Our customers build assembly and test machines, and more and more of them ask for a small six-axis robot arm they can bolt to the table inside their own machine. Let's make one, about 300 a year. It has to carry 2 kg, gripper included, with the load's centre up to 50 mm in front of the tool flange and 30 mm off to the side. The flange should get at least 480 mm away from the shoulder axis. The base must swing at least 200° each way and reach 250°/s, the three wrist axes 350°/s each, and the arm should come back to a taught point within 0.05 mm.

Table space is tight: keep the base within 230 x 160 mm, sockets counted but not the plugs. The whole arm must stay under 22 kg so that it can be set in place without a crane. Customers' tables take M8 bolts, and a replacement arm has to land on the same spot as the old one. Their grippers fit ISO 9409-1-31.5-4-M5. They also need 24 V, four inputs and two outputs close to the wrist.

It works indoors in a dry hall, with no washdown. I don't want drives or the arm's own wiring on the outside, where they catch on things. The controller is a separate job in its own cabinet, fed from 230 V single phase, and the machine has to pass IEC 60204-1. When the power goes, the arm must not drop or let the load turn. After weeks switched off it must still know where every axis is, without a homing run.

## Design

**What the load asks of each joint**

The worst static case is the arm stretched out level. I take the links at 4.5 kg (upper arm), 2.0 (elbow), 2.3 (forearm) and 1.2 (wrist), all estimates until weighed.

- Shoulder, J2: 9.81 × (4.5 × 0.13 + 2.0 × 0.23 + 2.3 × 0.38 + 1.2 × 0.49 + 2 × 0.59) = 36 N m.
- Elbow, J3: 9.81 × (2.3 × 0.15 + 1.2 × 0.26 + 2 × 0.36) = 13.5 N m.
- J4 and J5: about 2.3 N m, with the load 109 mm from the axis.
- J6: 2 × 9.81 × 0.03 = 0.6 N m.

J1 lifts nothing, but must stop about 2.0 kg m². At 295°/s that is 27 J.

**Reach and the main choices**

The upper arm is 230 mm, the forearm 250 with a 22 offset, and the flange stands 59 ahead of the wrist centre: 230 + √(250² + 22²) + 59 = 540 mm.

| Question | Chosen | Alternative | Why it loses |
|---|---|---|---|
| Shoulder motor | across the link, with a belt; cover ends 84 mm from the middle | in line with the reducer | 62 + 100 mm of motor = 162 mm on one side |
| Reduction | strain wave units | planetary, 3 arcmin backlash | 0.47 mm of play at 540 mm |
| Wires through J1 | loose coil in a pot | straight run, 0.2 m | 240° gives 1,200° of twist a metre; the coil leaves about 60 |
| J1 end stop | dogs with a loose ring between | two fixed dogs | under 360° of travel in all; ±200° needs 400 |
| Links | cored sand castings | milled from solid | the closed hollows can't be reached by a cutter |

**Six drives**

The belt ratio multiplies the reducer's. On J1 to J5 the circular spline is the output, which adds one to the reducer's ratio. All motors peak at 6,000 rpm.

| Axis | Motor | Belt × reducer | Speed available / used, °/s | Needed / rated / peak, N m |
|---|---|---|---|---|
| J1 | 200 W | 1.5 × 81 | 296 / 295 | none static / 34 / 74 |
| J2 | 200 W, brake | 1.5 × 101 | 238 / 150 | 36 / 40 / 82 |
| J3 | 200 W, brake | 1.2 × 81 | 370 / 300 | 13.5 / 22 / 43 |
| J4 | 50 W, brake | 1.5 × 51 | 471 / 450 | 2.3 / 5.4 / 18 |
| J5 | 50 W, brake | 1 × 81 | 444 / 440 | 2.3 / 7.8 / 23 |
| J6 | 50 W | 50, coaxial | 720 / 720 | 0.6 / 3.5 / 8.3 |

The reducers set the ratings. J2's motor could give 0.64 × 151.5 = 97 N m before losses. Its brake holds 1.27 × 151.5 = 192 N m against 36. The others hold 123 on J3, 24 on J4 and 26 on J5.

J2, J3 and J5 turn in forks. The reducer's crossed rollers sit on one side and a ball bearing on a hollow steel stub on the other, preloaded by a wave washer. J1, J4 and J6 rely on the reducer's own rollers.

The J6 gear unit is a 51 mm cylinder that stands out of the wrist. So that no drive lies bare, a 54 mm acetal cover snaps over it. The fork's arms are 64 mm apart, which leaves the cover 5 mm on each side.

Each belted motor sits on a 4 mm steel plate that slides 2 mm each way. One screw, or two on J4, sets the belt, then the plate screws hold it.

**Stopping J1 beyond 240°**

A dog in the shoulder carries a polyurethane buffer on each side. After 82.3° a buffer meets the dog of a loose steel ring and drags it 160.2° onto a fixed dog: 242.5° each way.

A buffer is 58 mm long. Taking 27 J in 30 % of that needs about 2 × 27 / 0.0175 = 3.1 kN. The four class 12.9 M3 screws behind the fixed dog shear at about 4 × 5.0 × 720 = 14 kN.

**Wires through the joints**

J1 and J4 have hollow reducers. A plastic sleeve turns with each joint and winds the bundle round a fixed drum. At J2, J3 and J5 the wires make a free loop round the axis and pass through the stub. The bundle is braided, greased and tied at both ends of each joint.

Power and signals have separate sockets on the rear panel. Earth runs by wire from link to link, 1 mm² and then 0.75 mm², so no screw or casting lies in its path. An eight-pole M8 socket in the forearm's cover, 90 mm behind the wrist axis, gives the gripper exactly 24 V, 0 V, four inputs and two outputs.

The encoders are absolute and count turns. Two lithium cells feed them through diodes, so one can be changed while the other holds the count.

**Materials and making at 300 a year**

| Pieces | Material | Process | What it asks of the shape |
|---|---|---|---|
| Six links, side covers, caps | A356 | sand cast, milled, painted | 1.5° draft, 2 mm stock on machined faces, openings for core prints |
| Pulleys | 6061-T6 | turned, teeth milled, anodised | one flange, so the belt slides on |
| J6 adapter | 6061-T6 | milled | flat plate, two set-ups |
| Motor plates | S235 | laser cut, tapped | flat, 4 mm |
| Base panels, the shoulder's sheet cover, brackets | DC01, S235 | laser cut, some bent | 1 to 4 mm sheet |
| Stubs, tension posts, stop ring, tool flange | C45 | turned | round blanks |
| Stop segment | C45 | laser cut, milled | flat arc with a dog |
| Sleeves, J6 gear cover, cell holder | acetal | turned, milled | simple bar shapes |
| Cable pots, drums, lids | ASA | printed | fin and snap bead without tooling |
| Stop buffers | TPU | milled from sheet | constant thickness |
| Junction board | FR4 | etched, placed | flat |

The links' general walls are about 4.5 mm. The shoulder's and upper arm's side walls are 7, which gives the M4 plate screws tapped into them 1.75 diameters of thread. The window that carries the core is also the motor's way in.

Motors, reducers, belts, bearings, sockets and cells are bought. The motors are made to order: the 50 W ones need a 15 mm shaft, and sockets instead of cable outlets.

**Building up from the base**

1. The J1 reducer, then its motor with the belt hung on it, go into the base.
2. The stop ring, cable sleeve and shoulder follow. The shoulder's screws are driven through an opening between its cheeks, which a sheet cover closes before the upper arm goes in.
3. Upper arm, elbow, forearm and wrist follow in turn. Each reducer's output screws go in before the support stub or plug closes the way. The J6 gear cover is pressed on over the tool flange once the J6 drive is screwed to the wrist.
4. The harness is threaded, the axes are set to zero with keys and pins, and the covers close.

J2, J3 and J5 belts are reached by taking off a side cover. The J1 belt encircles the harness, so changing it means lifting the arm off the table and unthreading the wires. For the J4 belt the wrist harness is unplugged, and J4 to J6 are zeroed again.

**Against the brief**

| Target | Verdict |
|---|---|
| 2 kg at 50 / 30 mm | not shown yet: J2 is tightest, 36 of 40 N m on estimated masses, and J6's brake will add 0.8. The parts must be weighed, and full-speed cycles worked out and tested |
| Reach 480 mm | met, 540 |
| Base ±200°, 250°/s | met, ±240° and 295 |
| Wrist axes 350°/s | met, 440 at the slowest |
| Return within 0.05 mm | to be tested |
| Base within 230 x 160 mm | met, 202 x 142 with sockets |
| Under 22 kg | 19 kg estimated; to be weighed |
| M8 bolts, same spot after a swap | met: four 9 mm holes on 72 x 112, two 6 mm dowel holes |
| ISO 9409-1-31.5-4-M5 | met: four M5 on a 31.5 mm circle, 20 mm recess, 5 mm pin hole |
| 24 V, four inputs, two outputs | met by the eight-pole socket |
| Nothing outside | met: motors, belts and the arm's wiring lie inside, and a smooth cover encloses the J6 gear unit |
| IEC 60204-1 | designed for; to be tested with the controller |
| No drop, no turning without power | J2 to J5 hold, as long as their belts are whole; missed on J6, which has no brake. Shorted windings only slow an off-centre load |
| Position kept for weeks | to be tested |

One thing must change:

- J6 needs the 50 W motor with a brake, which holds 0.32 × 50 = 16 N m against 0.6. It is 23 mm longer and heavier, so the wrist's room to swing in the forearm and the load on J2 must be worked out again. So must its wiring: the sockets would move 23 mm back, out of reach through the J5 stub's bore, and the 16-pole motor plug in the upper arm has no pins left for the brake.

Limits, and points still open:

- J3 to J6 have no hard stop and rely on the controller. Before release they need stops, or safety-rated limits in the controller.
- If a belt on J2 to J5 breaks or is taken off, its joint is free to fall or turn. Before release the manual must say when belts are renewed, and that the arm is propped before a belt comes off or anyone works under it. That doesn't prevent a fall: the belts' load and life must be worked out, and the buyer asked whether a brake beyond the belt is needed.
- The controller must also keep the links apart. Fully folded, the forearm clears the upper arm by an estimated 1.7 mm. Sand castings can vary by as much, so the gap must be worked out with their tolerance, and J3's limit cut back if it closes.
- J2 has 150° forward, but about 125° is usable over a flat table.
- The wires bend tightly at the ends of J1 and J4 travel and at the J6 encoder, so they need a life test.
- The J1 stop needs an overrun test. First its sum must take in the motor, which may still push with 74 N m and add 31 J over the buffer's 24°.

The model below still lacks this change, and I can't release it until it is in.

design.py (build123d, millimetres) builds the pieces and their assembly, and ends with product, the parts list, where each made piece names the folder of its shop programs. Its other words: bodies: what moves as one, the first standing still; joins: how the copies of a body hold; joints: a tree, each at 0 in the pose drawn; flexible: thin and springy; stops: copies that meet at the end of a range; couples: gears, screws, belts and cables; followers: pushed along until they touch; order: each copy with the way it comes from, and how far; show: about six seconds of the product at work; stands: false if it is held, hung or bolted down; mounted: what a wall, door or bench holds; pushed: stays until it is moved on; yearly: how many are made in a year; spec: the ratings, loads, sizes and flows of such a product; drives: what moves each axis; tools: tool points with their payload; unit: two parts of one bought reducer or screw; harnesses: wires and cables with their ends, holds and runs, cut to length. Part 1 of 5:

FILE: design.py
"""Six-axis belt-driven robot arm, 2 kg payload. The arm points to -x; belts lie on the near side (-y), cables on the far side."""

import math
from functools import cache
from typing import NamedTuple

from build123d import *


X, Y, Z = Vector(1, 0, 0), Vector(0, 1, 0), Vector(0, 0, 1)
NEAR, FAR = -1, 1
SIDES = (NEAR, FAR)

# ---------------------------------------------------------------- axes
SHOULDER_HEIGHT = 315
UPPER_ARM = 230
ELBOW_OFFSET = 22
FOREARM = 250
FLANGE_REACH = 59
AT_J2 = Z * SHOULDER_HEIGHT
AT_J3 = AT_J2 + Z * UPPER_ARM
AT_J5 = AT_J3 + Z * ELBOW_OFFSET - X * FOREARM

# ---------------------------------------------------------------- foundry and shop
WALL = 4.5
SIDE_WALL = 7
COVER_WALL = 3.3
STOCK = 2  # on cast faces that are machined
DRAFT = math.tan(math.radians(1.5))
PRINT_LENGTH = 14  # core prints, beyond the casting
LEAD_IN = 0.5
PLAY = 0.03  # pilots, off the shaft
BEARING_PRESS, BEARING_SLIP = 0.02, 0.02  # N7 seats, g6 journals
WAVE_STRIP, WAVE_GAP, WAVES = 0.5, 2, 4  # wave washers behind the support bearings
SHEET, PANEL, MOTOR_PLATE = 3, 4, 4
PITCH = {3: 0.5, 4: 0.7, 5: 0.8, 10: 0.75}
CLEARANCE = {3: 3.4, 4: 4.5, 8: 9, 10: 10.2}
DOWEL_D, DOWEL_LENGTH, DOWEL_HOLE = 3, 6, 3.3  # each dowel is shut in between the floors of two H7 holes, or of a hole and a slot
DOWEL_PLAY, DOWEL_FLOAT = 0.02, 0.5  # in a slot: across it, and each way along it
DATUM_HOLE_D = 6  # H7, through the middle of each hub: the bearing's seat is bored true to it


# ---------------------------------------------------------------- bought units
class Reducer(NamedTuple):
    """A strain wave unit along z: the flange's input face is z = 0, the output face z = length."""
    flange_d: float
    flange: float
    flange_pcd: float
    flange_screws: int
    body_d: float
    body: float
    output_d: float
    length: float
    output_pcd: float
    output_screw: int
    boss_d: float
    boss: float
    journal_d: float
    spline_d: float
    recess_d: float


class Motor(NamedTuple):
    """An AC servo motor: the flange face is z = 0, the shaft points to +z, the sockets are on the +y side."""
    frame: float
    corner_d: float
    flange: float
    pilot_d: float
    pcd: float
    screw: int
    screws: int
    shaft_d: float
    shaft: float
    stator: float
    brake: float
    encoder: float
    pods: bool = False  # the sockets stand on the side and face the rear


class Bearing(NamedTuple):
    bore: float
    outside: float
    width: float
    shoulder_d: float
    inner_ring_d: float


SIZE_20 = Reducer(90, 6, 84, 12, 76, 20, 70, 32, 60, 4, 58, 3, 32, 50, 48)
SIZE_17 = Reducer(80, 6, 74, 12, 66, 19, 60, 24, 50, 3, 52, 3, 25, 42, 36)
SIZE_14 = Reducer(70, 5, 64, 8, 56, 11, 50, 17, 41, 3, 44, 2, 20, 35, 34)
OUTPUT_SCREWS = 8
SLEEVE_FLANGE = 1.5
INPUT_BEARING, INPUT_SEAL, O_RING = 3.5, 2, 1.5  # sections
J6_UNIT_D, J6_NECK_D, J6_UNIT, J6_NECK, J6_OUTPUT, J6_PCD = 51, 49, 21, 7, 16, 42
J6_SCREW_ANGLES = (65, 115, 245, 295)

# The motors are ordered as their maker's robot version. The 50 W ones have the shaft ground to 15 long (catalogue: 25) with a 3 mm key, and sockets
# in place of the cable outlets, flush in the body on J5 and J6; a catalogue motor fits neither the wrist nor the forearm. Their names give what is ordered.
MOTOR_200_BRAKED = Motor(55, 73, 6, 40, 63, 4, 4, 9, 21, 50, 28, 22, pods=True)
MOTOR_200 = MOTOR_200_BRAKED._replace(brake=0)
MOTOR_50_BRAKED = Motor(40, 53, 5, 30, 46, 3, 2, 8, 15, 32, 23, 23)
MOTOR_50 = MOTOR_50_BRAKED._replace(brake=0)
MOTOR_PILOT = 2.5
KEY, KEY_PROUD, KEYWAY = 3, 1.2, 1.4  # DIN 6885

BEARING_6812 = Bearing(60, 78, 10, 73, 66)
BEARING_6810 = Bearing(50, 65, 7, 61, 55)
BEARING_6808 = Bearing(40, 52, 7, 49, 44)
BEARING_RELIEF = 6  # of the bore behind each bearing's seat


# ---------------------------------------------------------------- belts (HTD profile)
class Tooth(NamedTuple):
    pitch: float
    cord: float  # pitch line above the pulley's rim
    groove_r: float
    groove: float
    back: float
    width: float


HTD_5M = Tooth(5, 0.57, 1.6, 2.15, 1.7, 9)
HTD_3M = Tooth(3, 0.38, 0.95, 1.25, 1.2, 6)
FLANK_ANGLE = 12
PULLEY_FLANGE, PULLEY_LIP, BELT_ROOM = 1, 2, 1


def pitch_r(tooth, teeth):
    return tooth.pitch * teeth / math.tau


def rim_r(tooth, teeth):
    return round(pitch_r(tooth, teeth) - tooth.cord, 2)


class Stage(NamedTuple):
    """A belt stage: teeth of the motor's pulley and the reducer's, and the belt's length."""
    tooth: Tooth
    small: int
    big: int
    belt: float

    @property
    def step(self):
        return pitch_r(self.tooth, self.big - self.small)

    @property
    def centres(self):
        free = self.belt - self.tooth.pitch * (self.small + self.big) / 2
        return round((free + math.sqrt(free ** 2 - 8 * self.step ** 2)) / 4, 2)

    @property
    def tangent(self):
        """Where the belt leaves the pulleys, in degrees from the line toward the motor."""
        return math.degrees(math.acos(self.step / self.centres))

    @property
    def span(self):
        return math.sqrt(self.centres ** 2 - self.step ** 2)

    @property
    def phase(self):
        """The turn of the motor's pulley when a groove of the reducer's points away from the motor."""
        return self.belt / self.tooth.pitch % 2 * 180 / self.small


STAGE = {1: Stage(HTD_5M, 20, 30, 230), 2: Stage(HTD_5M, 20, 30, 325), 3: Stage(HTD_5M, 20, 24, 365), 4: Stage(HTD_3M, 24, 36, 180), 5: Stage(HTD_3M, 24, 24, 315)}
REDUCER = {1: SIZE_20, 2: SIZE_20, 3: SIZE_17, 4: SIZE_14, 5: SIZE_14}
RATIO = {1: 80, 2: 100, 3: 80, 4: 50, 5: 80, 6: 50}
MOTOR = {1: MOTOR_200, 2: MOTOR_200_BRAKED, 3: MOTOR_200_BRAKED, 4: MOTOR_50_BRAKED._replace(pods=True), 5: MOTOR_50_BRAKED, 6: MOTOR_50}
BELT_FROM_REDUCER = {1: 15.5, 2: 9.5, 3: 9.5, 4: 16, 5: 7}  # middle of the belt, from the flange's input face
BELT_FROM_MOTOR = {1: 15.5, 2: 15.5, 3: 15.5, 4: 12, 5: 12}
INPUT_SHAFT = {1: (32, 21, 8), 2: (32, 21, 8), 3: (10, 0, 14), 4: (20, 14, 21), 5: (8, 0, 10)}  # diameter, bore, length
PULLEY_PCD, PULLEY_SCREWS, PULLEY_WEB, PULLEY_SOCKET, PULLEY_WELL_D, PULLEY_HUB_D = 26.5, 6, 4, 4.5, 34, 38
SLIDE = 2  # each motor plate, each way
PLATE_BOSS_R = 5.5

# Outlines are chains of circles (u, v, radius), anticlockwise, joined by tangents; a negative radius is a hollow.
# Motor plates lie about the motor's axis, with u toward the reducer.
PLATE_OUTLINE = {
    1: [(26, -35, 4), (26, 35, 4), (3, 35, 4), (-6, 34, -4), (-18, 34, -4), (-27, 35, 4), (-34, 35, 4), (-34, -35, 4)],  # notched for the swing of the tension screw's key
    2: [(34, -24, 6), (35, 34, 5), (3, 42, -3), (-2, 50, 2), (-8, 50, 2), (-19, 42, -5), (-39, 28, 3), (-41, 14, 3), (-33, -9, 5), (6, -32, 6)],  # with an ear for the tension screw
    3: [(29, -43.5, 2), (33, -40, -2), (49, -19, 5), (48, 12, 6), (-11, 29, 5.5), (-33, 19, 2.5), (-36, 9, 2.5), (-29, -11, 5.5)],  # with an ear for the tension screw
    4: [(70, -26, 2), (70, -21, 2), (40, -8, -10), (40, 8, -10), (70, 21, 2), (70, 26, 2), (-8, 24, 4), (-17, 17, 4), (-17, -17, 4), (-8, -24, 4)],
    5: [(32, -17, 4), (32, 17, 4), (0, 26, 4), (-18, 26, 4), (-18, -26, 4), (0, -26, 4)],
}
PLATE_SLOTS = {
    1: [(19, -33.5), (19, 33.5), (-30, 33.5), (-30, -33.5)],
    2: [(32, -22), (22, 32), (-33, 21)],
    3: [(26, -35), (47, 11), (-33, 14)],
    4: [(24, -23.5), (24, 23.5), (65, 23.5), (65, -23.5)],
    5: [(29, -14), (29, 14), (-10, 25.5), (-10, -25.5)],
}
OPEN_SLOT = {2: 2, 3: 2}  # the slot in the tail runs out of the plate
MOTOR_TURN = {1: 90, 2: 146.5, 3: -114, 4: 0, 5: -90}  # of the motor on its plate
TENSION_POST = {1: (7.5, 33.5), 2: (6, 48), 3: (37, -42), 5: (42, 0)}  # on J2 and J3 the key passes beside the reducer's flange
POST_D, POST, POST_SPIGOT_D, POST_SPIGOT, POST_SCREW_HEIGHT = 8, 7, 5, 4, 3.3
TAP_RELIEF_D, TAP_RELIEF = 5, 15  # the J1 plate's threads are cut from the deck, through their bosses
PILLAR_FLATS, PILLAR_STUD, PILLAR_THREAD = 5.5, 6, 7  # the J4 plate stands on four hexagon pillars
BELT_LEAN = {2: 19.5, 3: 17, 5: 93.3}  # from straight down, toward the rear

# ---------------------------------------------------------------- base (origin on the floor, on J1)
BASE_HEIGHT, BASE_FRONT, BASE_REAR, BASE_HALF, BASE_WAIST = 137, 48, 125, 53, 47
DECK, BASE_FLOOR, REAR_WALL = 8, 11, 6
FOOT = 9
FOOT_HALF = [(78, 56, 6), (57, 70, -8), (36, 56, 15), (15, 70, -8), (-17, 70, -8), (-36, 56, 11)]
FOOT_X, FOOT_Y, FOOT_PIN_D = 36, 56, 6  # four M8 bolts, and two dowels in line with J1
FOOT_HOLES = [(end * FOOT_X, side * FOOT_Y) for end in SIDES for side in SIDES]
BOLT_SEAT, BOLT_SEAT_HALF, BOLT_SEAT_R, BOLT_SEAT_FROM = 7.5, 10, 3.5, 72
SIDE_DATUM_X, SIDE_DATUM_Y, SIDE_DATUM = 15, 66, 12  # two square pads on each side of the foot, milled as a reference edge
FRONT_DATUM_X, FRONT_DATUM_HALF = -49, 19
DATUM_CUT_R = 7
ARCH_X, ARCH_Z, ARCH_R, RIB = 32, 8, 54, 4
GUSSET = [(34, 45, 15), (17, 0, 6), (53, 0, 6)]
GUSSET_FOOT, GUSSET_TOP = 62, 51
PAD_FRONT, PAD_BOTTOM, PAD_HALF, SIDE_PLATE = 26, 64, 54, 2
SIDE_WINDOW = [(109, 80, 6), (109, 121, 6), (42, 121, 6), (42, 80, 6)]
SIDE_PLATE_HOLES = [(x, z) for x in (31, 120) for z in (69, 132)]
FLOOR_OPENING = [(85, -34, 8), (85, 34, 8), (14, 18, 24), (-9.5, 0, 33.2), (14, -18, 24)]
BOTTOM_PLATE = [(94, -36, 9), (94, 36, 9), (-23, 36, 9), (-9.5, 0, 35.5), (-23, -36, 9)]
BOTTOM_REBATE = 4
BOTTOM_HOLES = [(-25, -38), (-25, 38), (98, 34), (98, -34)]
REAR_OPENING = [(31, 20, 5), (31, 113, 5), (-31, 113, 5), (-31, 20, 5)]
PANEL_OUTLINE = [(42, 6, 4), (42, 131, 4), (-42, 131, 4), (-42, 6, 4)]
PANEL_HOLES = [(side * 40, z) for side in SIDES for z in (10, 125)]
DECK_SLOT_X, DECK_SLOT_HALF, DECK_SLOT_R, DECK_SLOT_DEPTH = 114, 42, 4.5, 2
POWER_SOCKET_AT, POWER_CUTOUT, POWER_HOLES = (17, 70), (35, 65), (32, 83)  # Han 10 B bulkhead housing
SIGNAL_SOCKET_AT, SIGNAL_CUTOUT, SIGNAL_HOLES = (-20, 35), (11.4, 27.5), 33.3  # high-density D-sub 26, shell size A
LOCK_FLATS, LOCK, LOCK_STUD, LOCK_BORE = 4.75, 5, 5, 2.85  # its 4-40 UNC screw locks
EARTH_AT = (17, 20)
BOARD_AT, BOARD_SIZE, BOARD_HOLES, BOARD, BOARD_SPACER = (-19, 78), (32, 52), (24, 44), 1.6, 5
CELL_D, CELL, CELL_SOCKET_D, CELL_SOCKET = 14.5, 25, 14.8, 14  # ER14250
CELL_RING, CELL_GROOVE_D, CELL_GROOVE, CELL_GROOVE_AT = (14, 2), 17.6, 3, 3  # an O-ring grips each cell
CELL_TAB_WIDTH, CELL_TAB_FILM, CELL_TAB_OUT, CELL_TAB_FOLDED = 8, 0.3, 12, 25  # a pull ribbon, folded behind the side plate
HOLDER_X, HOLDER_SIZE, HOLDER_AXIS, HOLDER_SCREW_Y = 107, (22, 56, 22), 11, 8

# ---------------------------------------------------------------- shoulder (origin on J2)
CHEEK_OUT, CHEEK_IN, CHEEK_RING, HUB_HALF = 56, 47, 42.5, 41
SHOULDER_SEAM = [(0, 0, 52), (-96, -85, -70), (-8, -147, 18), (55, -137, 28), (66, -84, 17), (84, -43, -27)]
SHOULDER_MIDDLE = [(0, 0, 52), (-119, -75, -70), (-31, -151, 18), (55, -141, 28), (66, -85.5, 17), (84, -43, -27)]
SHOULDER_RING_R = 48
SKIRT_D, SKIRT_BORE, SKIRT, SKIRT_GAP = 98, 92, 22, 1.5
SHOULDER_FLOOR, FLOOR_HOLE_D, J1_PILOT = 6, 44, 5
SADDLE = 48.5  # from J2 to the two slopes between the cheeks
SADDLE_COVE = 4  # the blend between slope and cheek
J2_BACK, J2_FORWARD = 90, 150  # 240 degrees in all; further back, the J3 drive would meet the J2 drive
SADDLE_HOLE_D, SADDLE_SHEET, SADDLE_BEND_R, SADDLE_HALF, SADDLE_REAR = 68, 1, 1, 42, 40
SADDLE_FRONT = [(62, -38, 4), (38, 0, 46), (62, 38, 4)]
SADDLE_SCREWS = (58, 24, 36)  # down the front slope, down the rear slope, to each side
BUFFER, BUFFERS_AT = (10, 24, 2.5), (76, 34)  # down each slope; they catch the arm when its brake is let off by hand
SHOULDER_WINDOW = [(-8, -125, 9), (60, -122, 12), (62, -90, 12), (24, -86, 10)]
SHOULDER_COVER_HOLES = [(-31.5, -47), (-21, -137.5), (47, -160), (78, -112), (51, -28)]

# ---------------------------------------------------------------- J1's stop, inside the skirt (heights from the top of the reducer's body)
# A dog cast in the shoulder has a polyurethane buffer on each side, in a groove. After 82.3 degrees a buffer meets the dog of a loose steel ring,
# and drags it 160.2 more, onto the dog of a segment on the reducer's flange: 242.5 each way.
# A buffer (4 cm3, 72 Shore D) takes J1's whole 27 J in 30 % of its length (24 degrees) with 3 kN at most; the segment's four screws shear at 14 kN.
STOP_R, STOP_TURN, STOP_WIDTH, STOP_TRACK = SIZE_20.flange_pcd / 2, 15, 7, 8  # the fixed dog stands between two flange screws
STOP_GROOVE_HALF, STOP_TRACK_HALF = 166, 165  # degrees milled away on each side of the shoulder's dog, and of the ring's
STOP_BUFFER, STOP_BUFFER_HALF = 10, 35
SEGMENT, SEGMENT_HALF, SEGMENT_DOG, SEGMENT_DOG_HALF = 2.5, 47, 10, 5.5
SEGMENT_SCREWS = (11, 0, 1, 2)  # those of the reducer's flange that pass through it, class 12.9
STOP_RING_D, STOP_RING_PLAY, STOP_RING_SKIRT, STOP_LIP_D, STOP_LIP = 90, 0.1, 3.5, 71.5, 1.5
DOG_BELOW, DOG_ABOVE = 8, 11.5
STOP_NEST = math.degrees((STOP_TRACK - STOP_WIDTH) / 2 / STOP_R)  # how far a round end runs on into the end of a track

# ---------------------------------------------------------------- upper arm (origin on J2)
BEAM_LEAN, BEAM_HALF, BEAM_EDGE, HUB_D = 14, 38, 16, 86
BEAM = [(0, 0, 44), (52, 125, 24), (13, 135, 24)]
ARM_SEAM = [(0, UPPER_ARM, 47), (-114, 115, -110), (19.5, 86, 22), (42, 83, 24), (-6, 140, 90)]
ARM_ROOT = [(0, UPPER_ARM, 47), (-114, 115, -110), (10, 40, 22), (23.5, 38, 24), (-6, 140, 90)]
FLARE_FROM, FLARE_TO = 22, 46
ARM_RING_R = 45
CROTCH = [(0, 231, 83), (18, 233.5, 83)]
CROTCH_PRINT = [(-20, 135, 2), (98, 135, 2), (52, 288, 2), (-40, 288, 2), (-64, 225, 2)]
OUTPUT_WALL = 6
ARM_WINDOWS = ([(18, 80, 9), (46, 80, 9)], [(26, 131, 11), (54, 134, 15)])
ARM_COVER_HOLES = [(-19, 182), (0.5, 109), (73, 108), (78.5, 150), (54, 213)]

# ---------------------------------------------------------------- elbow (origin on J3)
# Rows: x, the back's circle (z, radius), and the belly's corner circles (y, z, radius).
ELBOW_NOSE = [(-66, 22, 40, 2, 16, 35), (-58, 22.5, 41.5, 5, -1, 29), (-50, 23.5, 42.6, 10, -16, 25), (-42, 24.5, 43.3, 16, -25, 23), (-34, 25.5, 43.5, 20, -29, 22.5), (-24, 26, 43.8, 21, -30, 22.8)]
ELBOW_TAIL = [ELBOW_NOSE[-1], (50, 26.5, 42, 21, -30, 21)]
ELBOW_FRONT, ELBOW_REAR, ELBOW_PARTING = -64, 48, -24
COLLAR_R, COLLAR_FROM, COLLAR_TO = 51, -34, -12
J4_SEAT, J4_WALL = -53, 7
ELBOW_FLANK, BOSS_FILLET = 5, 4  # the wall that is left behind each faced hub
JACK_Y, JACK_SEAT, JACK_NOTCH_HALF, JACK_NOTCH_FROM = 23.5, 63, 5.5, 19
COLLAR_FLAT = 71
ELBOW_BOSS, ELBOW_BOSS_R = (-39, -35), 7
ELBOW_CAP = [(0, 27, 41), (-20.5, -30, 20.5), (20.5, -30, 20.5)]
ELBOW_CAP_HOLES = [(side * y, z) for side in SIDES for y, z in ((21, 56), (35.5, -28))]

# ---------------------------------------------------------------- forearm (origin on J5)
FORK_OUT, FORK_IN, FORK_ROOT, FORK_ROOT_R, FORK_WALL = 40, 32, 71.5, 22, 6
FOREARM_SEAM = [(0, 0, 41), (95, -432, -400), (145, -28.5, 6), (145, 37, 6)]
FOREARM_CROWN = [(0, 0, 20), (75, -415, -400), (139, -7, 6), (139, 20, 6)]
FOREARM_KNEE, FOREARM_COVER = 10, 21
# Rows of the neck: x, half width, bottom, top, fullness.
NECK = [(149, 39.5, -34, 42.5, 6), (157, 39.3, -37, 41, 3.4), (165, 39, -38.7, 39.4, 2.3), (173, 39, -39, 39, 2), (180, 39, -39, 39, 2), (187, 39, -39, 39, 2)]
FOREARM_REAR = 185
TOP_PAD, TOP_PAD_HEIGHT = [(109, -15, 5), (109, 15, 5), (82, 11, 8), (82, -11, 8)], 46.5
NECK_RIB, NECK_RIB_HALF, NECK_RIB_HEIGHT = (149.5, 160), 16, 44
NECK_BOSS_X, NECK_BOSS_D, NECK_BOSS_HEIGHT = 168, 10, 40.5
ROOT_WALL_X, ROOT_HOLE_D = 77, 48
ROOT_WALL, ROOT_SEAT_D, PLUG_HEAD_D, PLUG_HEAD = 5, 55, 53, 2
NECK_HOLE_D = 30
FOREARM_WINDOW = [(138.5, -17, 7), (138.5, 23, 7), (88, 23, 7), (88, -17, 7)]
FOREARM_COVER_HOLES = [(44, 36.5), (44, -30.5), (97, -27), (97, 37.5), (49, 3)]
DISH = ((24, 1.6), (13, 3.5))  # diameter and depth of the steps round the middle screw
COVER_RIBS = [((20, 22), (62, 22)), ((20, -16), (90, -11)), ((31, -25), (45, -11)), ((63, 6), (98, 24)), ((66, 25), (88, 35)), ((71, -25), (75, -16)), ((84, -25), (88, -15.5))]
COVER_RIB, COVER_RIB_R = 0.8, 1.5
FORK_RELIEF, FORK_RELIEF_DEPTH = (21, 40, 28, 50), 1  # a shallow panel in the inside of each fork arm
# The hand socket stands in the cable cover, beside the wrist's swing, and takes an angled M8 plug. It goes in from behind, and its hexagon lies in a slot.
HAND_SOCKET_SPOT, HAND_SEAT, HAND_SEAT_D, HAND_WALL, HAND_PAD_D, HAND_PAD = (90, 3), 20, 19, 3, 26, 3
HAND_THREAD_D, HAND_THREAD, HAND_FLATS, HAND_NUT, HAND_BACK = 10, 8, 13, 3, 8

# ---------------------------------------------------------------- wrist (origin on J5)
WRIST_HALF, WRIST_NOSE, WRIST_FRONT, WRIST_REAR = 30.5, -29, -24, 30
CHIN = (-19, -39)
WRIST = [(28, 31, 4), (0, 0, 35), (CHIN[0] - 2, CHIN[1], 6), (28, -31, 4)]
WRIST_POCKET = [(17, -19.5, 4), (17, 21, 4), (-18.3, 21, 4), (-18.3, -19.5, 4)]
WRIST_PAD, WRIST_PAD_HALF, WRIST_PAD_HEIGHT = (6, 23), 27, 36  # the flat on top
WRIST_OUTPUT_WALL = 4
ADAPTER, ADAPTER_R, ADAPTER_FLAT_HALF = 8, 23, 12
ADAPTER_OUTLINE = [(0, side * ADAPTER_FLAT_HALF, ADAPTER_R) for side in SIDES]
ADAPTER_SEAT_R = ADAPTER_R + 0.8
ADAPTER_RELIEF = 3  # the seat's floor is cut away beside the flats, where the J5 bores run out through it
ADAPTER_HOLES = [(y * 9, z * 28.5) for y in SIDES for z in SIDES]
SUNK_HEAD_D, SUNK_HEAD = 6, 3.3
WRIST_CAP = [(24, -28, 6), (24, 28, 6), (-24, 28, 6), (-24, -28, 6)]
WRIST_CAP_HOLES = [(0, -29), (0, 29)]
TOOL_D, TOOL_PCD, TOOL_RECESS_D, TOOL_RECESS, TOOL_PIN_D = 40, 31.5, 20, 4, 5  # ISO 9409-1-31.5-4-M5
TOOL_FLANGE = FLANGE_REACH + WRIST_FRONT - ADAPTER - J6_OUTPUT
TOOL_SPIGOT_D, TOOL_SPIGOT = 16, 2
TOOL_DOWEL = (12, 20)  # radius and angle
J6_COVER_D, J6_COVER_PLAY, J6_COVER_LIP, J6_COVER_GAP = 54, 0.1, 1.5, 0.5  # round the J6 gear unit; the gap is to the adapter

# ---------------------------------------------------------------- mastering
# J1 and J4 are at zero when a 6 mm key enters the slots on both sides of the joint, and J6 when the flange's pin hole is square to the adapter's flats.
# J2, J3 and J5 take a 3 mm pin through the cheek under the belt cover: the hole in the link that turns, and the joint's angle when the pin enters.
ZERO_KEY, ZERO_SLOT, ZERO_PIN_D = 6, 3, 3
ZERO_PIN = {2: ((12, 46.5), 0), 3: (ELBOW_BOSS, 60), 5: (CHIN, 90)}

# ---------------------------------------------------------------- covers: (height above the joint face, inset from the seam)
DEEP_CROWN = [(-STOCK, -0.1), (4, 0.2), (10, 0.5), (15.5, 1.1), (20.5, 3), (24.5, 6.5), (27, 10.5), (28, 14)]
CAP_CROWN = [(-STOCK, -0.1), (3, 0.2), (8, 0.9), (12.5, 2.6), (16.5, 5.5), (19.5, 9.3), (21.2, 13), (22, 17)]
FLAT_CROWN = [(-STOCK, -0.1), (0.5, 0.05), (3, 0.4), (5, 1.3), (6, 2.5)]
CREASE, CREASE_ANGLE = (-117, 3, 172), 5
COVER_BOSS_D = 9
WELL_D, NOTCH = 7, 11  # wells at a rim run out through it

# ---------------------------------------------------------------- cable fittings
STUB = {2: (BEARING_6812, 92, 86, 79, 6), 3: (BEARING_6810, 80, 74, 66, 6), 5: (BEARING_6808, 70, 64, 56, 4)}  # bearing, flange, bolt circle, pilot, screws
STUB_FLANGE, STUB_PILOT, STUB_WALL = 3, 5, 3
SLEEVE = {1: (18, 15, 94), 4: (13, 11, 102)}  # outside, bore, length
SLEEVE_SLOT = {1: (11.4, 40), 4: (10, 27)}  # in its end, where the bundle leaves
SLEEVE_LIP = (4, 26)  # J4's slot is nearly as wide as its bore, so its lips are milled back to blunt lands: depth and length
SLEEVE_PRESS = 0.08  # its flange is pressed into the reducer's output, and turns with it
BRACKET_WIDTH, BRACKET_FOOT, BRACKET_LEG, BRACKET_HOLES, BRACKET_BAR, BRACKET_WINDOW = 22, 17, 49, (12, 7), 6, (14, 4)
FINGER_SHEET, FINGER_WIDTH, FINGER_BAR, FINGER_WINDOW = 2, 10, 5, (4.5, 3)  # the wrist's cable bracket, cranked out through the J5 stub
FINGER_FLOOR, FINGER_RISE, FINGER_ANGLE = -25.5, 10.5, 45
FINGER_HEEL, FINGER_KNEE, FINGER_TIP, FINGER_HOLES, FINGER_SEAT = -10, 12, 51.5, (-5, 4), -34
MOUNT_HEIGHT, MOUNT_SCREW, MOUNT_TAB, MOUNT_END = 6, 9, 3, 3
SHOULDER_MOUNTS = [(-11, -94, 0), (-5, -64, -25)]  # x, z, and the way to the screw
ARM_MOUNTS = [(24, 102, 0), (32, 183, 45)]
FOREARM_MOUNTS, ROOT_MOUNT = [(68, 18, -90)], (93, -3.5)
BOND_SPOTS = {2: [(-22, -54)], 3: [(7, 135), (57, 168)], 5: [(59, -16)]}  # x and z of the earth screws on the cable side's cheeks
ELBOW_BOND = (15.5, 2)


class Drum(NamedTuple):
    """The J1 and J4 coils lie loosely round a fixed drum, whose helical fin parts the turns, in a smooth pot. The sleeve's end runs on the drum's spigot,
    and its slot carries the bundle round: the turns close toward the drum one way, and open toward the pot's wall the other."""
    bundle: float
    d: float
    fin_d: float
    pitch: float
    turns: float
    start: float
    floor: float
    coil_r: float
    pot_d: float
    pot: float
    lid_hole_d: float


DRUM = {1: Drum(10.8, 25, 57, 13.2, 5, 20, 3, 22.5, 64, 96, 34), 4: Drum(7.4, 22, 50, 9.4, 2.55, 70, 2, 19.5, 58, 41, 30)}
POT_WALL, POT_FLOOR, POT_WINDOW, POT_WINDOW_ANGLE = 1.3, 2, 25, 50
LID_RIM, LID_PLAY = 5, 0.2  # the lids keep coil and grease from the belts
LID_BEAD, LID_BEAD_AT = 0.4, 3.4  # a bead round the lid's rim snaps into a groove in the pot
DRUM_SPIGOT, DRUM_PLAY, DRUM_SCREW_R, DRUM_WELL_D = 5, 0.4, 6, 6.4
FIN, TIE_SLOT = 1.4, (3.5, 1.6)
J1_COIL_X, J1_FEED_TURN, J1_FEED_TIES = -9.5, -15, (66, 35.5)  # the bundle is tied twice on the tangent along which it enters the pot
J4_POT_Z, J4_POT_SEAT = 27.5, 14.5


# ================================================================ outlines and bodies
def side_view(u, v, level):
    return Vector(u, level, v)


def end_view(u, v, level):
    return Vector(level, u, v)


def plan_view(u, v, level):
    return Vector(u, v, level)


def polar(r, angle):
    return r * math.cos(math.radians(angle)), r * math.sin(math.radians(angle))


def arcs(chain, inset=0):
    """Start, middle and end of each arc of an outline."""
    normals = []
    for (u0, v0, r0), (u1, v1, r1) in zip(chain, chain[1:] + chain[:1]):
        normals.append(math.atan2(v1 - v0, u1 - u0) - math.acos((r0 - r1) / math.hypot(u1 - u0, v1 - v0)))
    found = []
    for k, (u, v, r) in enumerate(chain):
        start, end = normals[k - 1], normals[k]
        sweep = (end - start) % math.tau if r > 0 else -((start - end) % math.tau)
        found.append([(u + (r - inset) * math.cos(start + sweep * t), v + (r - inset) * math.sin(start + sweep * t)) for t in (0, 0.5, 1)])
    return found


def outline(chain, level=0, inset=0, view=plan_view):
    corners = [[view(*p, level) for p in arc] for arc in arcs(chain, inset)]
    edges = []
    for arc, following in zip(corners, corners[1:] + corners[:1]):
        edges += [Edge.make_three_point_arc(*arc), Edge.make_line(arc[2], following[0])]
    return Wire(edges)


def blend(a, b, t):
    return [tuple(p + (q - p) * t for p, q in zip(one, other)) for one, other in zip(a, b)]


def rectangle(u0, u1, v0, v1, r):
    return [(u1 - r, v0 + r, r), (u1 - r, v1 - r, r), (u0 + r, v1 - r, r), (u0 + r, v0 + r, r)]


def curved_slot(r, width, half_angle, middle=0):
    return Face(Wire([Edge.make_three_point_arc(*(polar(r, middle + k * half_angle) for k in (-1, 0, 1)))]).offset_2d(width / 2))


def lofted(view, sections, ruled=False):
    """A body through sections (outline, level, inset)."""
    return Solid.make_loft([outline(chain, level, inset, view) for chain, level, inset in sections], ruled)


def prism(view, chain, start, end, inset=0):
    return Solid.extrude(Face(outline(chain, start, inset, view)), view(0, 0, end - start))


def tapered(view, chain, start, end, true_at):
    """A prism with draft: true to its outline at one level, and narrowing toward its end."""
    way = math.copysign(DRAFT, end - start)
    return lofted(view, [(chain, level, way * (level - true_at)) for level in (start, end)], True)


def drafted(chain, half, true_at):
    """A side outline carried across both sides, with draft from the parting at y = 0."""
    return lofted(side_view, [(chain, y, DRAFT * (abs(y) - true_at)) for y in (-half, 0, half)], True)


def rod(at, along, d, length, end_d=None):
    plane = Plane(at, z_dir=along)
    return Solid.make_cone(d / 2, end_d / 2, length, plane) if end_d is not None else Solid.make_cylinder(d / 2, length, plane)


def block(x0, x1, y0, y1, z0, z1):
    return Solid.make_box(abs(x1 - x0), abs(y1 - y0), abs(z1 - z0), Plane((min(x0, x1), min(y0, y1), min(z0, z1))))


def spun(profile, at=(0, 0, 0), along=Z):
    """A body of revolution from corners (radius, height)."""
    plane = Plane(at, z_dir=along)
    corners = [plane.from_local_coords((r, 0, z)) for r, z in profile]
    return Solid.revolve(Face(Wire.make_polygon(corners)), 360, Axis(at, along))


def oval(x, half, bottom, top, fullness, inset=0):
    """A section across x between an ellipse (fullness 2) and a rectangle."""
    points = []
    for k in range(32):
        c, s = polar(1, k * 360 / 32)
        r = (abs(c) ** fullness + abs(s) ** fullness) ** (-1 / fullness)
        points.append(Vector(x, (half - inset) * r * s, (top + bottom) / 2 - ((top - bottom) / 2 - inset) * r * c))
    return Wire([Edge.make_spline(points, periodic=True, parameters=list(range(33)))])


def chamfered(corners):
    """Turning profile from corners (radius, height) or (radius, height, chamfer)."""
    points = []
    for before, corner, after in zip(corners[-1:] + corners[:-1], corners, corners[1:] + corners[:1]):
        if len(corner) == 2:
            points.append(corner)
            continue
        for other in (before, after):
            t = corner[2] / math.dist(corner[:2], other[:2])
            points.append((corner[0] + (other[0] - corner[0]) * t, corner[1] + (other[1] - corner[1]) * t))
    return points


def section(profile):
    return Face(Wire.make_polygon([(r, 0, z) for r, z in profile]))


def circle_of(plane, pcd, count, start=0, z=0):
    return [plane.from_local_coords((*polar(pcd / 2, start + k * 360 / count), z)) for k in range(count)]


def turned_by(plane, angle):
    return Plane(plane.origin, plane.from_local_coords(polar(1, angle)) - plane.origin, plane.z_dir)


# ================================================================ machined features
class Cut(NamedTuple):
    """A machined feature. Its spots lie on the face that it starts from; out is that face's normal."""
    kind: str  # face, seat (H7), bore, back (a face behind a hole), pocket, slot (between its two spots), notch, track, drill, sink, ream, tap, tap through
    name: str
    spots: list
    out: Vector
    d: float
    depth: float
    cored: float = 0  # the hole that is there before, or above a thread
    shape: tuple = ()  # of a pocket: view, outline, level; of notches: the way that each opens; of a track round z: radius, half angle, direction of its middle


def faced(name, corner, opposite, out, stock=STOCK + 2):
    return Cut("face", name, [Vector(corner), Vector(opposite)], out, 0, stock)


def zero_slot(inner, out):
    """One half of a mastering keyway, from its inner end out to the far side."""
    ends, r = (inner, inner + Y * 2 * ZERO_KEY), ZERO_KEY / 2
    shape = (plan_view, [(p.X, p.Y, r) for p in ends], inner.Z) if out.Z else (end_view, [(p.Y, p.Z, r) for p in ends], inner.X)
    return Cut("pocket", "zero slot", [], out, 4, ZERO_SLOT, shape=shape)


def dowel_slot(centre):
    """In a back face, for the dowel that only clocks the piece: it points at the axis, so the dowel's distance from there is free."""
    spot = Vector(centre)
    return Cut("slot", "dowel slot", [spot + spot.normalized() * side * DOWEL_FLOAT for side in SIDES], -Z, DOWEL_D + DOWEL_PLAY, DOWEL_HOLE)


def drill_point(d):
    return d / 2 / math.tan(math.radians(59))


def pilot_hole(cut):
    """Diameter and full depth of the hole that is drilled for a feature."""
    if cut.kind.startswith("tap"):
        return round(cut.d - PITCH[cut.d], 1), thread_depth(cut) + 1.8 * PITCH[cut.d]
    return (cut.d - 0.2, cut.depth + 0.7) if cut.kind == "ream" else (cut.d, cut.depth)


def thread_depth(cut):
    return cut.depth + (2.2 * PITCH[cut.d] if cut.kind == "tap through" else 0)


def cutters(cut):
    r = cut.d / 2
    if cut.kind == "face":
        a, b = cut.spots[0], cut.spots[1] + cut.out * cut.depth
        return [block(a.X, b.X, a.Y, b.Y, a.Z, b.Z)]
    if cut.kind == "pocket":
        view, chain, level = cut.shape
        return [Solid.extrude(Face(outline(chain, level, view=view)), cut.out * -cut.depth)]
    if cut.kind == "slot":
        return [Solid.extrude(Face(outline([(p.X, p.Y, r) for p in cut.spots], cut.spots[0].Z)), cut.out * -cut.depth)]
    if cut.kind == "notch":
        return [prism(plan_view, [(p.X, p.Y, r), (p.X + u, p.Y + v, r)], p.Z, p.Z - cut.depth) for p, way in zip(cut.spots, cut.shape) for u, v in [polar(NOTCH, way)]]
    if cut.kind == "track":
        return [Solid.extrude(Pos(cut.spots[0]) * curved_slot(cut.shape[0], cut.d, *cut.shape[1:]), cut.out * -cut.depth)]
    if cut.kind == "seat":
        profile = [(0, 0), (r + LEAD_IN, 0), (r, LEAD_IN), (r, cut.depth), (0, cut.depth)]
    elif cut.kind in ("bore", "back"):
        profile = [(0, 0), (r, 0), (r, cut.depth), (0, cut.depth)]
    elif cut.kind == "sink":
        profile = [(0, 0), (r, 0), (0, r)]
    else:
        d, depth = pilot_hole(cut)
        full = [(r, 0), (r, thread_depth(cut)), (d / 2, thread_depth(cut))] if d < cut.d else [(r, 0)]
        profile = [(0, 0), *full, (d / 2, depth), (0, depth + drill_point(d))]
    return [spun(profile, spot, -cut.out) for spot in cut.spots]


def machine(cuts):
    """Takes the features off the part being built, one after another."""
    for cut in cuts:
        add(cutters(cut), mode=Mode.SUBTRACT, clean=False)


# ================================================================ where the drives sit, in the frame of the link that carries each
LINK_AT = {1: Vector(), 2: AT_J2, 3: AT_J2, 4: AT_J3, 5: AT_J5, 6: AT_J5}
REDUCER_AT = {
    1: Plane(Z * BASE_HEIGHT, X, Z),
    2: Plane(Y * -(CHEEK_OUT + SIZE_20.flange), X, Y),
    3: Plane(Y * -(CHEEK_OUT + SIZE_17.flange) + Z * UPPER_ARM, X, Y),
    4: turned_by(Plane(X * J4_SEAT + Z * ELBOW_OFFSET, Z, -X), 180 / SIZE_14.flange_screws),
    5: Plane(Y * -(FORK_OUT + SIZE_14.flange), X, Y),
    6: Plane(X * (WRIST_FRONT - ADAPTER), -Y, -X),
}
TO_MOTOR = {1: X, 4: -Z, **{j: side_view(*polar(1, lean - 90), 0) for j, lean in BELT_LEAN.items()}}
SHAFT_WAY = {1: Z, 2: -Y, 3: -Y, 4: -X, 5: -Y}
BELT_AT = {j: Plane(REDUCER_AT[j].offset(-BELT_FROM_REDUCER[j]).origin, TO_MOTOR[j], SHAFT_WAY[j]) for j in STAGE}
PLATE_AT = {j: Plane(BELT_AT[j].from_local_coords((STAGE[j].centres, 0, -BELT_FROM_MOTOR[j])), -TO_MOTOR[j], SHAFT_WAY[j]) for j in STAGE}
MOTOR_AT = {**{j: turned_by(PLATE_AT[j], MOTOR_TURN[j]) for j in STAGE}, 6: Plane(X * WRIST_FRONT, Z, -X)}
ROTOR_AT = {**{j: turned_by(PLATE_AT[j], STAGE[j].phase) for j in STAGE}, 6: MOTOR_AT[6]}
INPUT_AT = {**{j: Plane(REDUCER_AT[j].origin, -TO_MOTOR[j], REDUCER_AT[j].z_dir) for j in STAGE}, 6: MOTOR_AT[6].offset(ADAPTER)}
STUB_AT = {2: Plane(Y * CHEEK_OUT, X, -Y), 3: Plane(Y * CHEEK_OUT + Z * UPPER_ARM, X, -Y), 5: Plane(Y * FORK_OUT, X + Z, -Y)}
STUB_REACH = {2: CHEEK_OUT - HUB_HALF, 3: CHEEK_OUT - HUB_HALF, 5: FORK_OUT - WRIST_HALF}
HANGING = (1, 4)  # plates that are screwed to bosses or pillars on their pulley's side
PILLAR = BELT_FROM_REDUCER[4] + BELT_FROM_MOTOR[4] - MOTOR_PLATE - J4_WALL
J2_BRACKET_AT = Plane((12.5, REDUCER_AT[2].origin.Y + SIZE_20.length + OUTPUT_WALL, 0), -X, Y)
J3_BRACKET_AT = Plane((0, REDUCER_AT[3].origin.Y + SIZE_17.length + OUTPUT_WALL, 12.5), -Z, Y)
J1_POT_AT = turned_by(Plane((J1_COIL_X, 0, BOTTOM_REBATE), X, Z), J1_FEED_TURN)
BASE_MOUNTS_AT = [Plane(J1_POT_AT.from_local_coords((u, DRUM[1].coil_r)), -J1_POT_AT.y_dir, Z) for u in J1_FEED_TIES]
POT_AT = {1: J1_POT_AT, 4: Plane((ELBOW_REAR + J4_POT_SEAT, 0, J4_POT_Z), Y, -X)}
SLEEVE_AT = {j: Plane(REDUCER_AT[j].offset(REDUCER[j].length).origin, slot, REDUCER_AT[j].z_dir) for j, slot in ((1, -X), (4, Y))}
SLEEVE_END = {j: plane.offset(POT_FLOOR).to_local_coords(SLEEVE_AT[j].offset(-SLEEVE[j][2]).origin) for j, plane in POT_AT.items()}  # as its drum sees it
DRUM_SCREWS = {j: [polar(DRUM_SCREW_R, math.degrees(math.atan2(end.Y, end.X)) + side * 135) for side in SIDES] for j, end in SLEEVE_END.items()}
J4_POT_SCREWS = [plan_view(u, J4_POT_Z - v, J4_POT_SEAT) for u, v in DRUM_SCREWS[4]]
FLOOR_MOUNT_AT = Plane(Vector(-MOUNT_SCREW / 2, 28, BASE_HEIGHT + SIZE_20.length + SHOULDER_FLOOR) - AT_J2, X, Z)  # between two of J1's output screws
ROOT_MOUNT_AT = Plane(side_view(*ROOT_MOUNT, FORK_WALL - FORK_OUT), -X, Y)  # inside the forearm's near wall


def output_face(j):
    """A reducer's output face, in the frame of the link that it turns."""
    face = REDUCER_AT[j].offset(REDUCER[j].length)
    return Plane(face.origin + LINK_AT[j] - LINK_AT[j + 1], face.x_dir, face.z_dir)


def flange_spots(j, z):
    return circle_of(REDUCER_AT[j], REDUCER[j].flange_pcd, REDUCER[j].flange_screws, z=z)


def output_spots(plane, size, z=0):
    return circle_of(plane, size.output_pcd, OUTPUT_SCREWS, 180 / OUTPUT_SCREWS, z)


def slot_spots(j, z):
    return [PLATE_AT[j].from_local_coords((u, v, z)) for u, v in PLATE_SLOTS[j]]


def bracket_spots(plane, z=0):
    return [plane.from_local_coords((BRACKET_HOLES[0], side * BRACKET_HOLES[1], z)) for side in SIDES]


def mount_planes(mounts, y):
    return [Plane((x, y, z), side_view(*polar(1, angle), 0), Y) for x, z, angle in mounts]


def output_cuts(j, recess, wall):
    """Pilot recess, dowel hole and screw holes by which a link sits on a reducer's output."""
    size, face = REDUCER[j], output_face(j)
    return [
        Cut("seat", f"J{j} output pilot", [face.offset(-recess).origin], -face.z_dir, size.output_d, recess),
        Cut("drill", f"J{j} output screws", output_spots(face, size), -face.z_dir, CLEARANCE[size.output_screw], wall + STOCK),
        Cut("ream", f"J{j} dowel", circle_of(face, size.output_pcd, 1), -face.z_dir, DOWEL_D, DOWEL_HOLE),
    ]


def bearing_cuts(j, half, wall, cored):
    """The support bearing's seat, the datum hole that centres it on the output's pilot, and the face under the output screws."""
    bearing, inside = STUB[j][0], output_face(j).origin.Y + wall
    sunk = half - bearing.width - BEARING_RELIEF - inside if j == 5 else 3  # the wrist is narrower inside than this face, and is bored all the way
    return [
        Cut("ream", f"J{j} datum hole", [output_face(j).origin], -Y, DATUM_HOLE_D, wall + STOCK + 0.5),
        Cut("seat", f"J{j} bearing seat", [Y * half], Y, bearing.outside - BEARING_PRESS, bearing.width, cored),
        Cut("bore", f"J{j} bearing shoulder", [Y * (half - bearing.width)], Y, bearing.shoulder_d, BEARING_RELIEF, cored),
        Cut("bore", f"J{j} screw face", [Y * (inside + sunk)], Y, REDUCER[j].output_pcd + 2 * REDUCER[j].output_screw + 1, sunk),
    ]


def cheek_cuts(j, half, thick, wall, extent, cover_holes, mounts):
    """Both sides of a fork: joint faces, reducer and stub seats, and the holes for plate, covers, cable mounts, earth and zero pin."""
    size, (_, _, stub_pcd, stub_pilot, stub_screws) = REDUCER[j], STUB[j]
    x0, x1, z0, z1 = extent
    cored = size.body_d - 2 * STOCK - 2
    pin = Vector(ZERO_PIN[j][0]).rotate(Axis.Z, ZERO_PIN[j][1])
    return [
        *(faced("joint face", (x0, side * half, z0), (x1, side * half, z1), Y * side) for side in SIDES),
        Cut("seat", f"J{j} reducer seat", [REDUCER_AT[j].offset(size.flange).origin], -Y, size.body_d, thick + 1, cored),
        Cut("tap", f"J{j} reducer screws", flange_spots(j, size.flange), -Y, 3, size.flange + 0.8),
        Cut("tap through", f"J{j} plate screws", slot_spots(j, 0), -Y, MOTOR[j].screw, wall),
        Cut("ream", "tension post", [PLATE_AT[j].from_local_coords(TENSION_POST[j])], -Y, POST_SPIGOT_D, POST_SPIGOT + 0.5),
        Cut("ream", f"J{j} zero pin", [REDUCER_AT[j].offset(size.flange).origin + side_view(pin.X, pin.Y, 0)], -Y, ZERO_PIN_D, thick + 0.5),
        Cut("seat", f"J{j} stub seat", [STUB_AT[j].origin], Y, stub_pilot, thick + 1, cored),
        Cut("tap", f"J{j} stub screws", circle_of(STUB_AT[j], stub_pcd, stub_screws), Y, 3, 5.8),
        Cut("tap", "tie mounts", [p.from_local_coords((MOUNT_SCREW, 0)) for p in mount_planes(mounts, half)], Y, 3, 4),
        Cut("tap", "earth screws", [side_view(*p, half) for p in BOND_SPOTS[j]], Y, 3, 6.3),
        *(Cut("tap through", "cover screws", [side_view(*p, side * half) for p in cover_holes], Y * side, 3, wall) for side in SIDES),
    ]


def window(chain, side, inner, outer):
    """The core and its print for an opening in a side wall."""
    return tapered(side_view, chain, side * (inner - 1), side * (outer + PRINT_LENGTH), side * outer)

def motor_window(j, inner, outer):
    """The opening through which a motor goes in, with room for its slide and its sockets."""
    half = MOTOR[j].frame / 2 + 1
    chains = [rectangle(-half, half, -half - SLIDE, half + SLIDE, 3)]
    if MOTOR[j].frame > 50:
        chains = [rectangle(-half - SLIDE, half + SLIDE, -half - SLIDE, half + SLIDE, 9), rectangle(-18, 18, 0, half + 10, 3)]
    placed = [[(p.X, p.Z, r) for u, v, r in chain for p in [MOTOR_AT[j].from_local_coords((u, v))]] for chain in chains]
    return [window(chain, NEAR, inner, outer) for chain in placed]


def bore_prints(at, d, inner, outer):
    """Cores and prints for the two seats of a fork."""
    length = outer + PRINT_LENGTH - inner
    return [rod(at + Y * side * inner, Y * side, d - 2 * STOCK, length, d - 2 * STOCK - 2 * DRAFT * length) for side in SIDES]


# ================================================================ base
def column(front, half, rear, bottom, top):
    """The base's plan, rounded in front, between two heights."""
    with BuildPart() as body:
        with BuildSketch(Plane.XY.offset(bottom)):
            with BuildLine():
                EllipticalCenterArc((0, 0), front, half, start_angle=90, arc_size=180)
                Polyline((0, -half), (rear, -half), (rear, half), (0, half))
            make_face()
        extrude(amount=top - bottom)
    return body.part


@cache
def base_skin():
    rear, top = BASE_REAR + STOCK, BASE_HEIGHT + STOCK
    arch = [(ARCH_X, ARCH_Z, ARCH_R), (ARCH_X, -ARCH_R, ARCH_R), (2 * rear, -ARCH_R, ARCH_R), (2 * rear, ARCH_Z, ARCH_R)]
    foot = FOOT_HALF + [(x, -y, r) for x, y, r in reversed(FOOT_HALF)]
    with BuildPart() as ribs:
        add(tapered(side_view, GUSSET, BASE_WAIST - 1, GUSSET_FOOT, GUSSET_FOOT))
        add(tapered(side_view, [(x, z, r - RIB) for x, z, r in GUSSET], GUSSET_FOOT + 1, BASE_WAIST - 2, GUSSET_FOOT), mode=Mode.SUBTRACT)
        rim = [(ARCH_R - 1, BASE_WAIST - 8), (ARCH_R + RIB, BASE_WAIST - 8), (ARCH_R + RIB - 0.6, GUSSET_FOOT), (ARCH_R - 0.4, GUSSET_FOOT)]
        add(spun(rim, (ARCH_X, 0, ARCH_Z), Y) & tapered(side_view, rectangle(-rear, PAD_FRONT, -FOOT, top, 1), 0, GUSSET_FOOT + 1, GUSSET_FOOT))
        with BuildSketch(Plane.YZ):
            Polygon((0, 1), (GUSSET_FOOT - 0.5, 1), (GUSSET_TOP, PAD_BOTTOM + RIB), (0, PAD_BOTTOM + RIB), align=None)
        extrude(amount=rear, both=True, mode=Mode.INTERSECT)
    with BuildPart() as skin:
        add(column(BASE_FRONT, BASE_HALF, rear + 3, -STOCK - 3, top + 3))
        for side in SIDES:
            add(tapered(side_view, arch, side * (BASE_HALF + 1), side * BASE_WAIST, side * BASE_WAIST), mode=Mode.SUBTRACT)
            add(tapered(side_view, rectangle(PAD_FRONT, rear + 6, PAD_BOTTOM, top + 6, 2), side * (BASE_HALF - 1), side * (PAD_HALF + STOCK), side * PAD_HALF))
            for x in (-SIDE_DATUM_X, SIDE_DATUM_X):
                pad = rectangle(x - SIDE_DATUM / 2, x + SIDE_DATUM / 2, -FOOT, SIDE_DATUM, 1)
                add(tapered(side_view, pad, side * (BASE_WAIST - 4), side * (SIDE_DATUM_Y + STOCK), side * (SIDE_DATUM_Y - 1)))
        add(drafted(rectangle(FRONT_DATUM_X - STOCK, 0, -FOOT, SIDE_DATUM - 1, 1), FRONT_DATUM_HALF, FRONT_DATUM_HALF))
        add([ribs.part, ribs.part.mirror(Plane.XZ)])
        add(prism(plan_view, foot, -STOCK - 3, 2 * FOOT) & drafted(rectangle(-rear, rear, -top, FOOT, 1), 80, GUSSET_FOOT))
        add(drafted(rectangle(-rear, rear, -STOCK, top, 1), 80, BASE_HALF), mode=Mode.INTERSECT)
    return skin.part


def base_prints():
    inner = BASE_WAIST - WALL
    deck_r, deck_end = SIZE_20.boss_d / 2 - STOCK, BASE_HEIGHT + PRINT_LENGTH
    return [
        *(window(SIDE_WINDOW, side, inner, PAD_HALF) for side in SIDES),
        spun([(0, BASE_HEIGHT - DECK - 1), (deck_r, BASE_HEIGHT - DECK - 1), (deck_r, deck_end), (0, deck_end + 4)]),
        prism(plan_view, FLOOR_OPENING, -2 * PRINT_LENGTH, BASE_FLOOR + 1) & drafted(rectangle(-42.6, 92.9, -PRINT_LENGTH - 4, BASE_HEIGHT, 2), BASE_HALF, 0),
        prism(end_view, REAR_OPENING, BASE_REAR - REAR_WALL - 1, 2 * BASE_REAR) & drafted(rectangle(0, BASE_REAR + PRINT_LENGTH + 4, 15.1, 117.9, 2), BASE_HALF, 0),
    ]


@cache
def base_core():
    inner, hang = BASE_WAIST - WALL, PLATE_AT[1].origin.Z + MOTOR_PLATE - STOCK
    with BuildPart() as core:
        add(column(BASE_FRONT - WALL - 0.5, inner, BASE_REAR - REAR_WALL, BASE_FLOOR, BASE_HEIGHT - DECK))
        for p in slot_spots(1, 0):  # bosses for the motor plate
            add(prism(plan_view, [(p.X, p.Y, PLATE_BOSS_R), (p.X, 2 * p.Y, PLATE_BOSS_R)], hang, BASE_HEIGHT), mode=Mode.SUBTRACT)
        add(base_prints())
    return core.part


DECK_SCREWS = [Vector(DECK_SLOT_X, side * DECK_SLOT_HALF, BASE_HEIGHT - DECK_SLOT_DEPTH) for side in SIDES]
BASE_CUTS = [
    faced("foot", (-54, -72, 0), (130, 72, 0), -Z),
    Cut("pocket", "rebate for the bottom plate", [], -Z, 16, BOTTOM_REBATE, shape=(plan_view, [(x, y, r + 0.4) for x, y, r in BOTTOM_PLATE], 0)),
    Cut("tap through", "bottom plate screws", [plan_view(*p, BOTTOM_REBATE) for p in BOTTOM_HOLES], -Z, 3, BASE_FLOOR - BOTTOM_REBATE),
    Cut("bore", "motor plate bosses", [Vector(p.X, math.copysign(31.5, p.Y), p.Z - 3) for p in slot_spots(1, MOTOR_PLATE)], -Z, 20, 3),
    Cut("pocket", "front datum", [], -Z, 8, SIDE_DATUM + 1, shape=(plan_view, [(FRONT_DATUM_X - DATUM_CUT_R, side * (FRONT_DATUM_HALF + 1), DATUM_CUT_R) for side in SIDES], 0)),
    *(Cut("pocket", "side datum", [], -Z, 8, SIDE_DATUM + 1, shape=(plan_view, [(end * (SIDE_DATUM_X + SIDE_DATUM / 2), side * (SIDE_DATUM_Y + DATUM_CUT_R), DATUM_CUT_R) for end in SIDES], 0))
      for side in SIDES),
    Cut("ream", "floor dowels", [Y * side * FOOT_Y for side in SIDES], -Z, FOOT_PIN_D, FOOT + 1),
    *(Cut("pocket", "bolt seat", [], Y * side, 6, BOLT_SEAT_FROM - FOOT_Y + 7,
          shape=(side_view, rectangle(x - BOLT_SEAT_HALF, x + BOLT_SEAT_HALF, BOLT_SEAT, BOLT_SEAT + 8, BOLT_SEAT_R), side * BOLT_SEAT_FROM)) for x in (-FOOT_X, FOOT_X) for side in SIDES),
    faced("deck", (-50, -58, BASE_HEIGHT), (130, 58, BASE_HEIGHT), Z),
    Cut("seat", "J1 reducer seat", [Z * BASE_HEIGHT], Z, SIZE_20.boss_d, DECK + 1, SIZE_20.boss_d - 2 * STOCK),
    Cut("tap through", "J1 reducer screws", flange_spots(1, 0), Z, 3, DECK),
    Cut("drill", "tap relief", [Vector(p.X, p.Y, BASE_HEIGHT) for p in slot_spots(1, 0)], Z, TAP_RELIEF_D, TAP_RELIEF),
    Cut("tap through", "J1 plate screws", [Vector(p.X, p.Y, BASE_HEIGHT - TAP_RELIEF) for p in slot_spots(1, 0)], Z, 4, BASE_HEIGHT - TAP_RELIEF - PLATE_AT[1].origin.Z - MOTOR_PLATE, TAP_RELIEF_D),
    Cut("pocket", "deck slot", [], Z, 6, DECK_SLOT_DEPTH, shape=(plan_view, [(DECK_SLOT_X, side * DECK_SLOT_HALF, DECK_SLOT_R) for side in SIDES], BASE_HEIGHT)),
    zero_slot(Vector(0, SKIRT_BORE / 2 + 2.5, BASE_HEIGHT), Z),
    Cut("drill", "cell holder screws", [Vector(DECK_SLOT_X, side * HOLDER_SCREW_Y, BASE_HEIGHT - DECK_SLOT_DEPTH) for side in SIDES], Z, CLEARANCE[3], DECK),
    Cut("tap through", "deck screws", DECK_SCREWS, Z, 4, DECK - DECK_SLOT_DEPTH),
    Cut("drill", "floor bolts", [plan_view(*p, 0) for p in FOOT_HOLES], -Z, CLEARANCE[8], FOOT + 1),
    faced("rear face", (BASE_REAR, -58, -5), (BASE_REAR, 58, 142), X),
    Cut("tap", "panel screws", [end_view(*p, BASE_REAR) for p in PANEL_HOLES], X, 4, 8.2),
    *(faced("side pad", (PAD_FRONT - 2, side * PAD_HALF, PAD_BOTTOM - 2), (130, side * PAD_HALF, 142), Y * side) for side in SIDES),
    *(Cut("tap", "side plate screws", [side_view(*p, side * PAD_HALF) for p in SIDE_PLATE_HOLES], Y * side, 3, 7) for side in SIDES),
]


def make_base():
    with BuildPart() as base:
        add(base_skin())
        add(base_core(), mode=Mode.SUBTRACT)
        machine(BASE_CUTS)
    return base.part


# ================================================================ shoulder
SLOPES = (90 - BEAM_LEAN + J2_FORWARD, 90 - BEAM_LEAN - J2_BACK)  # the beam's direction at each end of its travel


def ridge(below=0):
    """Where the saddle's two slopes meet."""
    half = (SLOPES[0] - SLOPES[1]) / 2
    return side_view(*polar((SADDLE + below) / math.sin(math.radians(half)), sum(SLOPES) / 2 + 180), 0)


def above_saddle(half, below=0):
    front, rear = (ridge(below) + side_view(*polar(200, slope), 0) for slope in SLOPES)
    corners = [ridge(below) + (front - ridge(below)) / 100, ridge(below) + (rear - ridge(below)) / 100, rear, rear + Z * 300, front + Z * 400, front]
    return Solid.extrude(Face(Wire.make_polygon([p - Y * half for p in corners])), Y * 2 * half)


SLOPE_AT = [Plane(ridge(), side_view(*polar(1, slope), 0), side_view(*polar(1, slope + turn), 0)) for slope, turn in zip(SLOPES, (-90, 90))]


def saddle_spots(k, z=0):
    return [SLOPE_AT[k].from_local_coords((SADDLE_SCREWS[k], side * SADDLE_SCREWS[2], z)) for side in SIDES]


def shoulder_body(half, inset=0):
    levels = [half * k / 4 for k in range(5)]
    far = lofted(side_view, [(blend(SHOULDER_MIDDLE, SHOULDER_SEAM, (y / CHEEK_OUT) ** 2), y, inset + DRAFT * (y - CHEEK_OUT)) for y in levels])
    return [far, far.mirror(Plane.XZ)]


def cheek_rings(at, r):
    return [rod(at + Y * side * CHEEK_RING, Y * side, 2 * r, CHEEK_OUT - CHEEK_RING) for side in SIDES]


SKIRT_Z = BASE_HEIGHT + SKIRT_GAP - SHOULDER_HEIGHT
J1_FACE = output_face(1).origin.Z
CEILING = J1_FACE - J1_PILOT
DOG_FACE = J1_FACE - STOP_BUFFER


@cache
def shoulder_skin():
    with BuildPart() as skin:
        add(shoulder_body(CHEEK_OUT + STOCK))
        add(spun([(0, SKIRT_Z - STOCK - 6), (SKIRT_D / 2, SKIRT_Z - STOCK), (SKIRT_D / 2, SKIRT_Z + SKIRT + 6), (0, SKIRT_Z + SKIRT + 6)]))
    return skin.part


def shoulder_gap():
    """The room between the cheeks, out to the end of its core print."""
    room = above_saddle(CHEEK_IN)
    coves = [edge for edge in room.edges() if abs(edge.center().Y) > SADDLE_HALF and edge.center().Z < 0]
    return room.fillet(SADDLE_COVE, coves) & drafted([(0, 0, 66), (-56, -126, 6), (84, -76, 6)], CHEEK_OUT, 0)
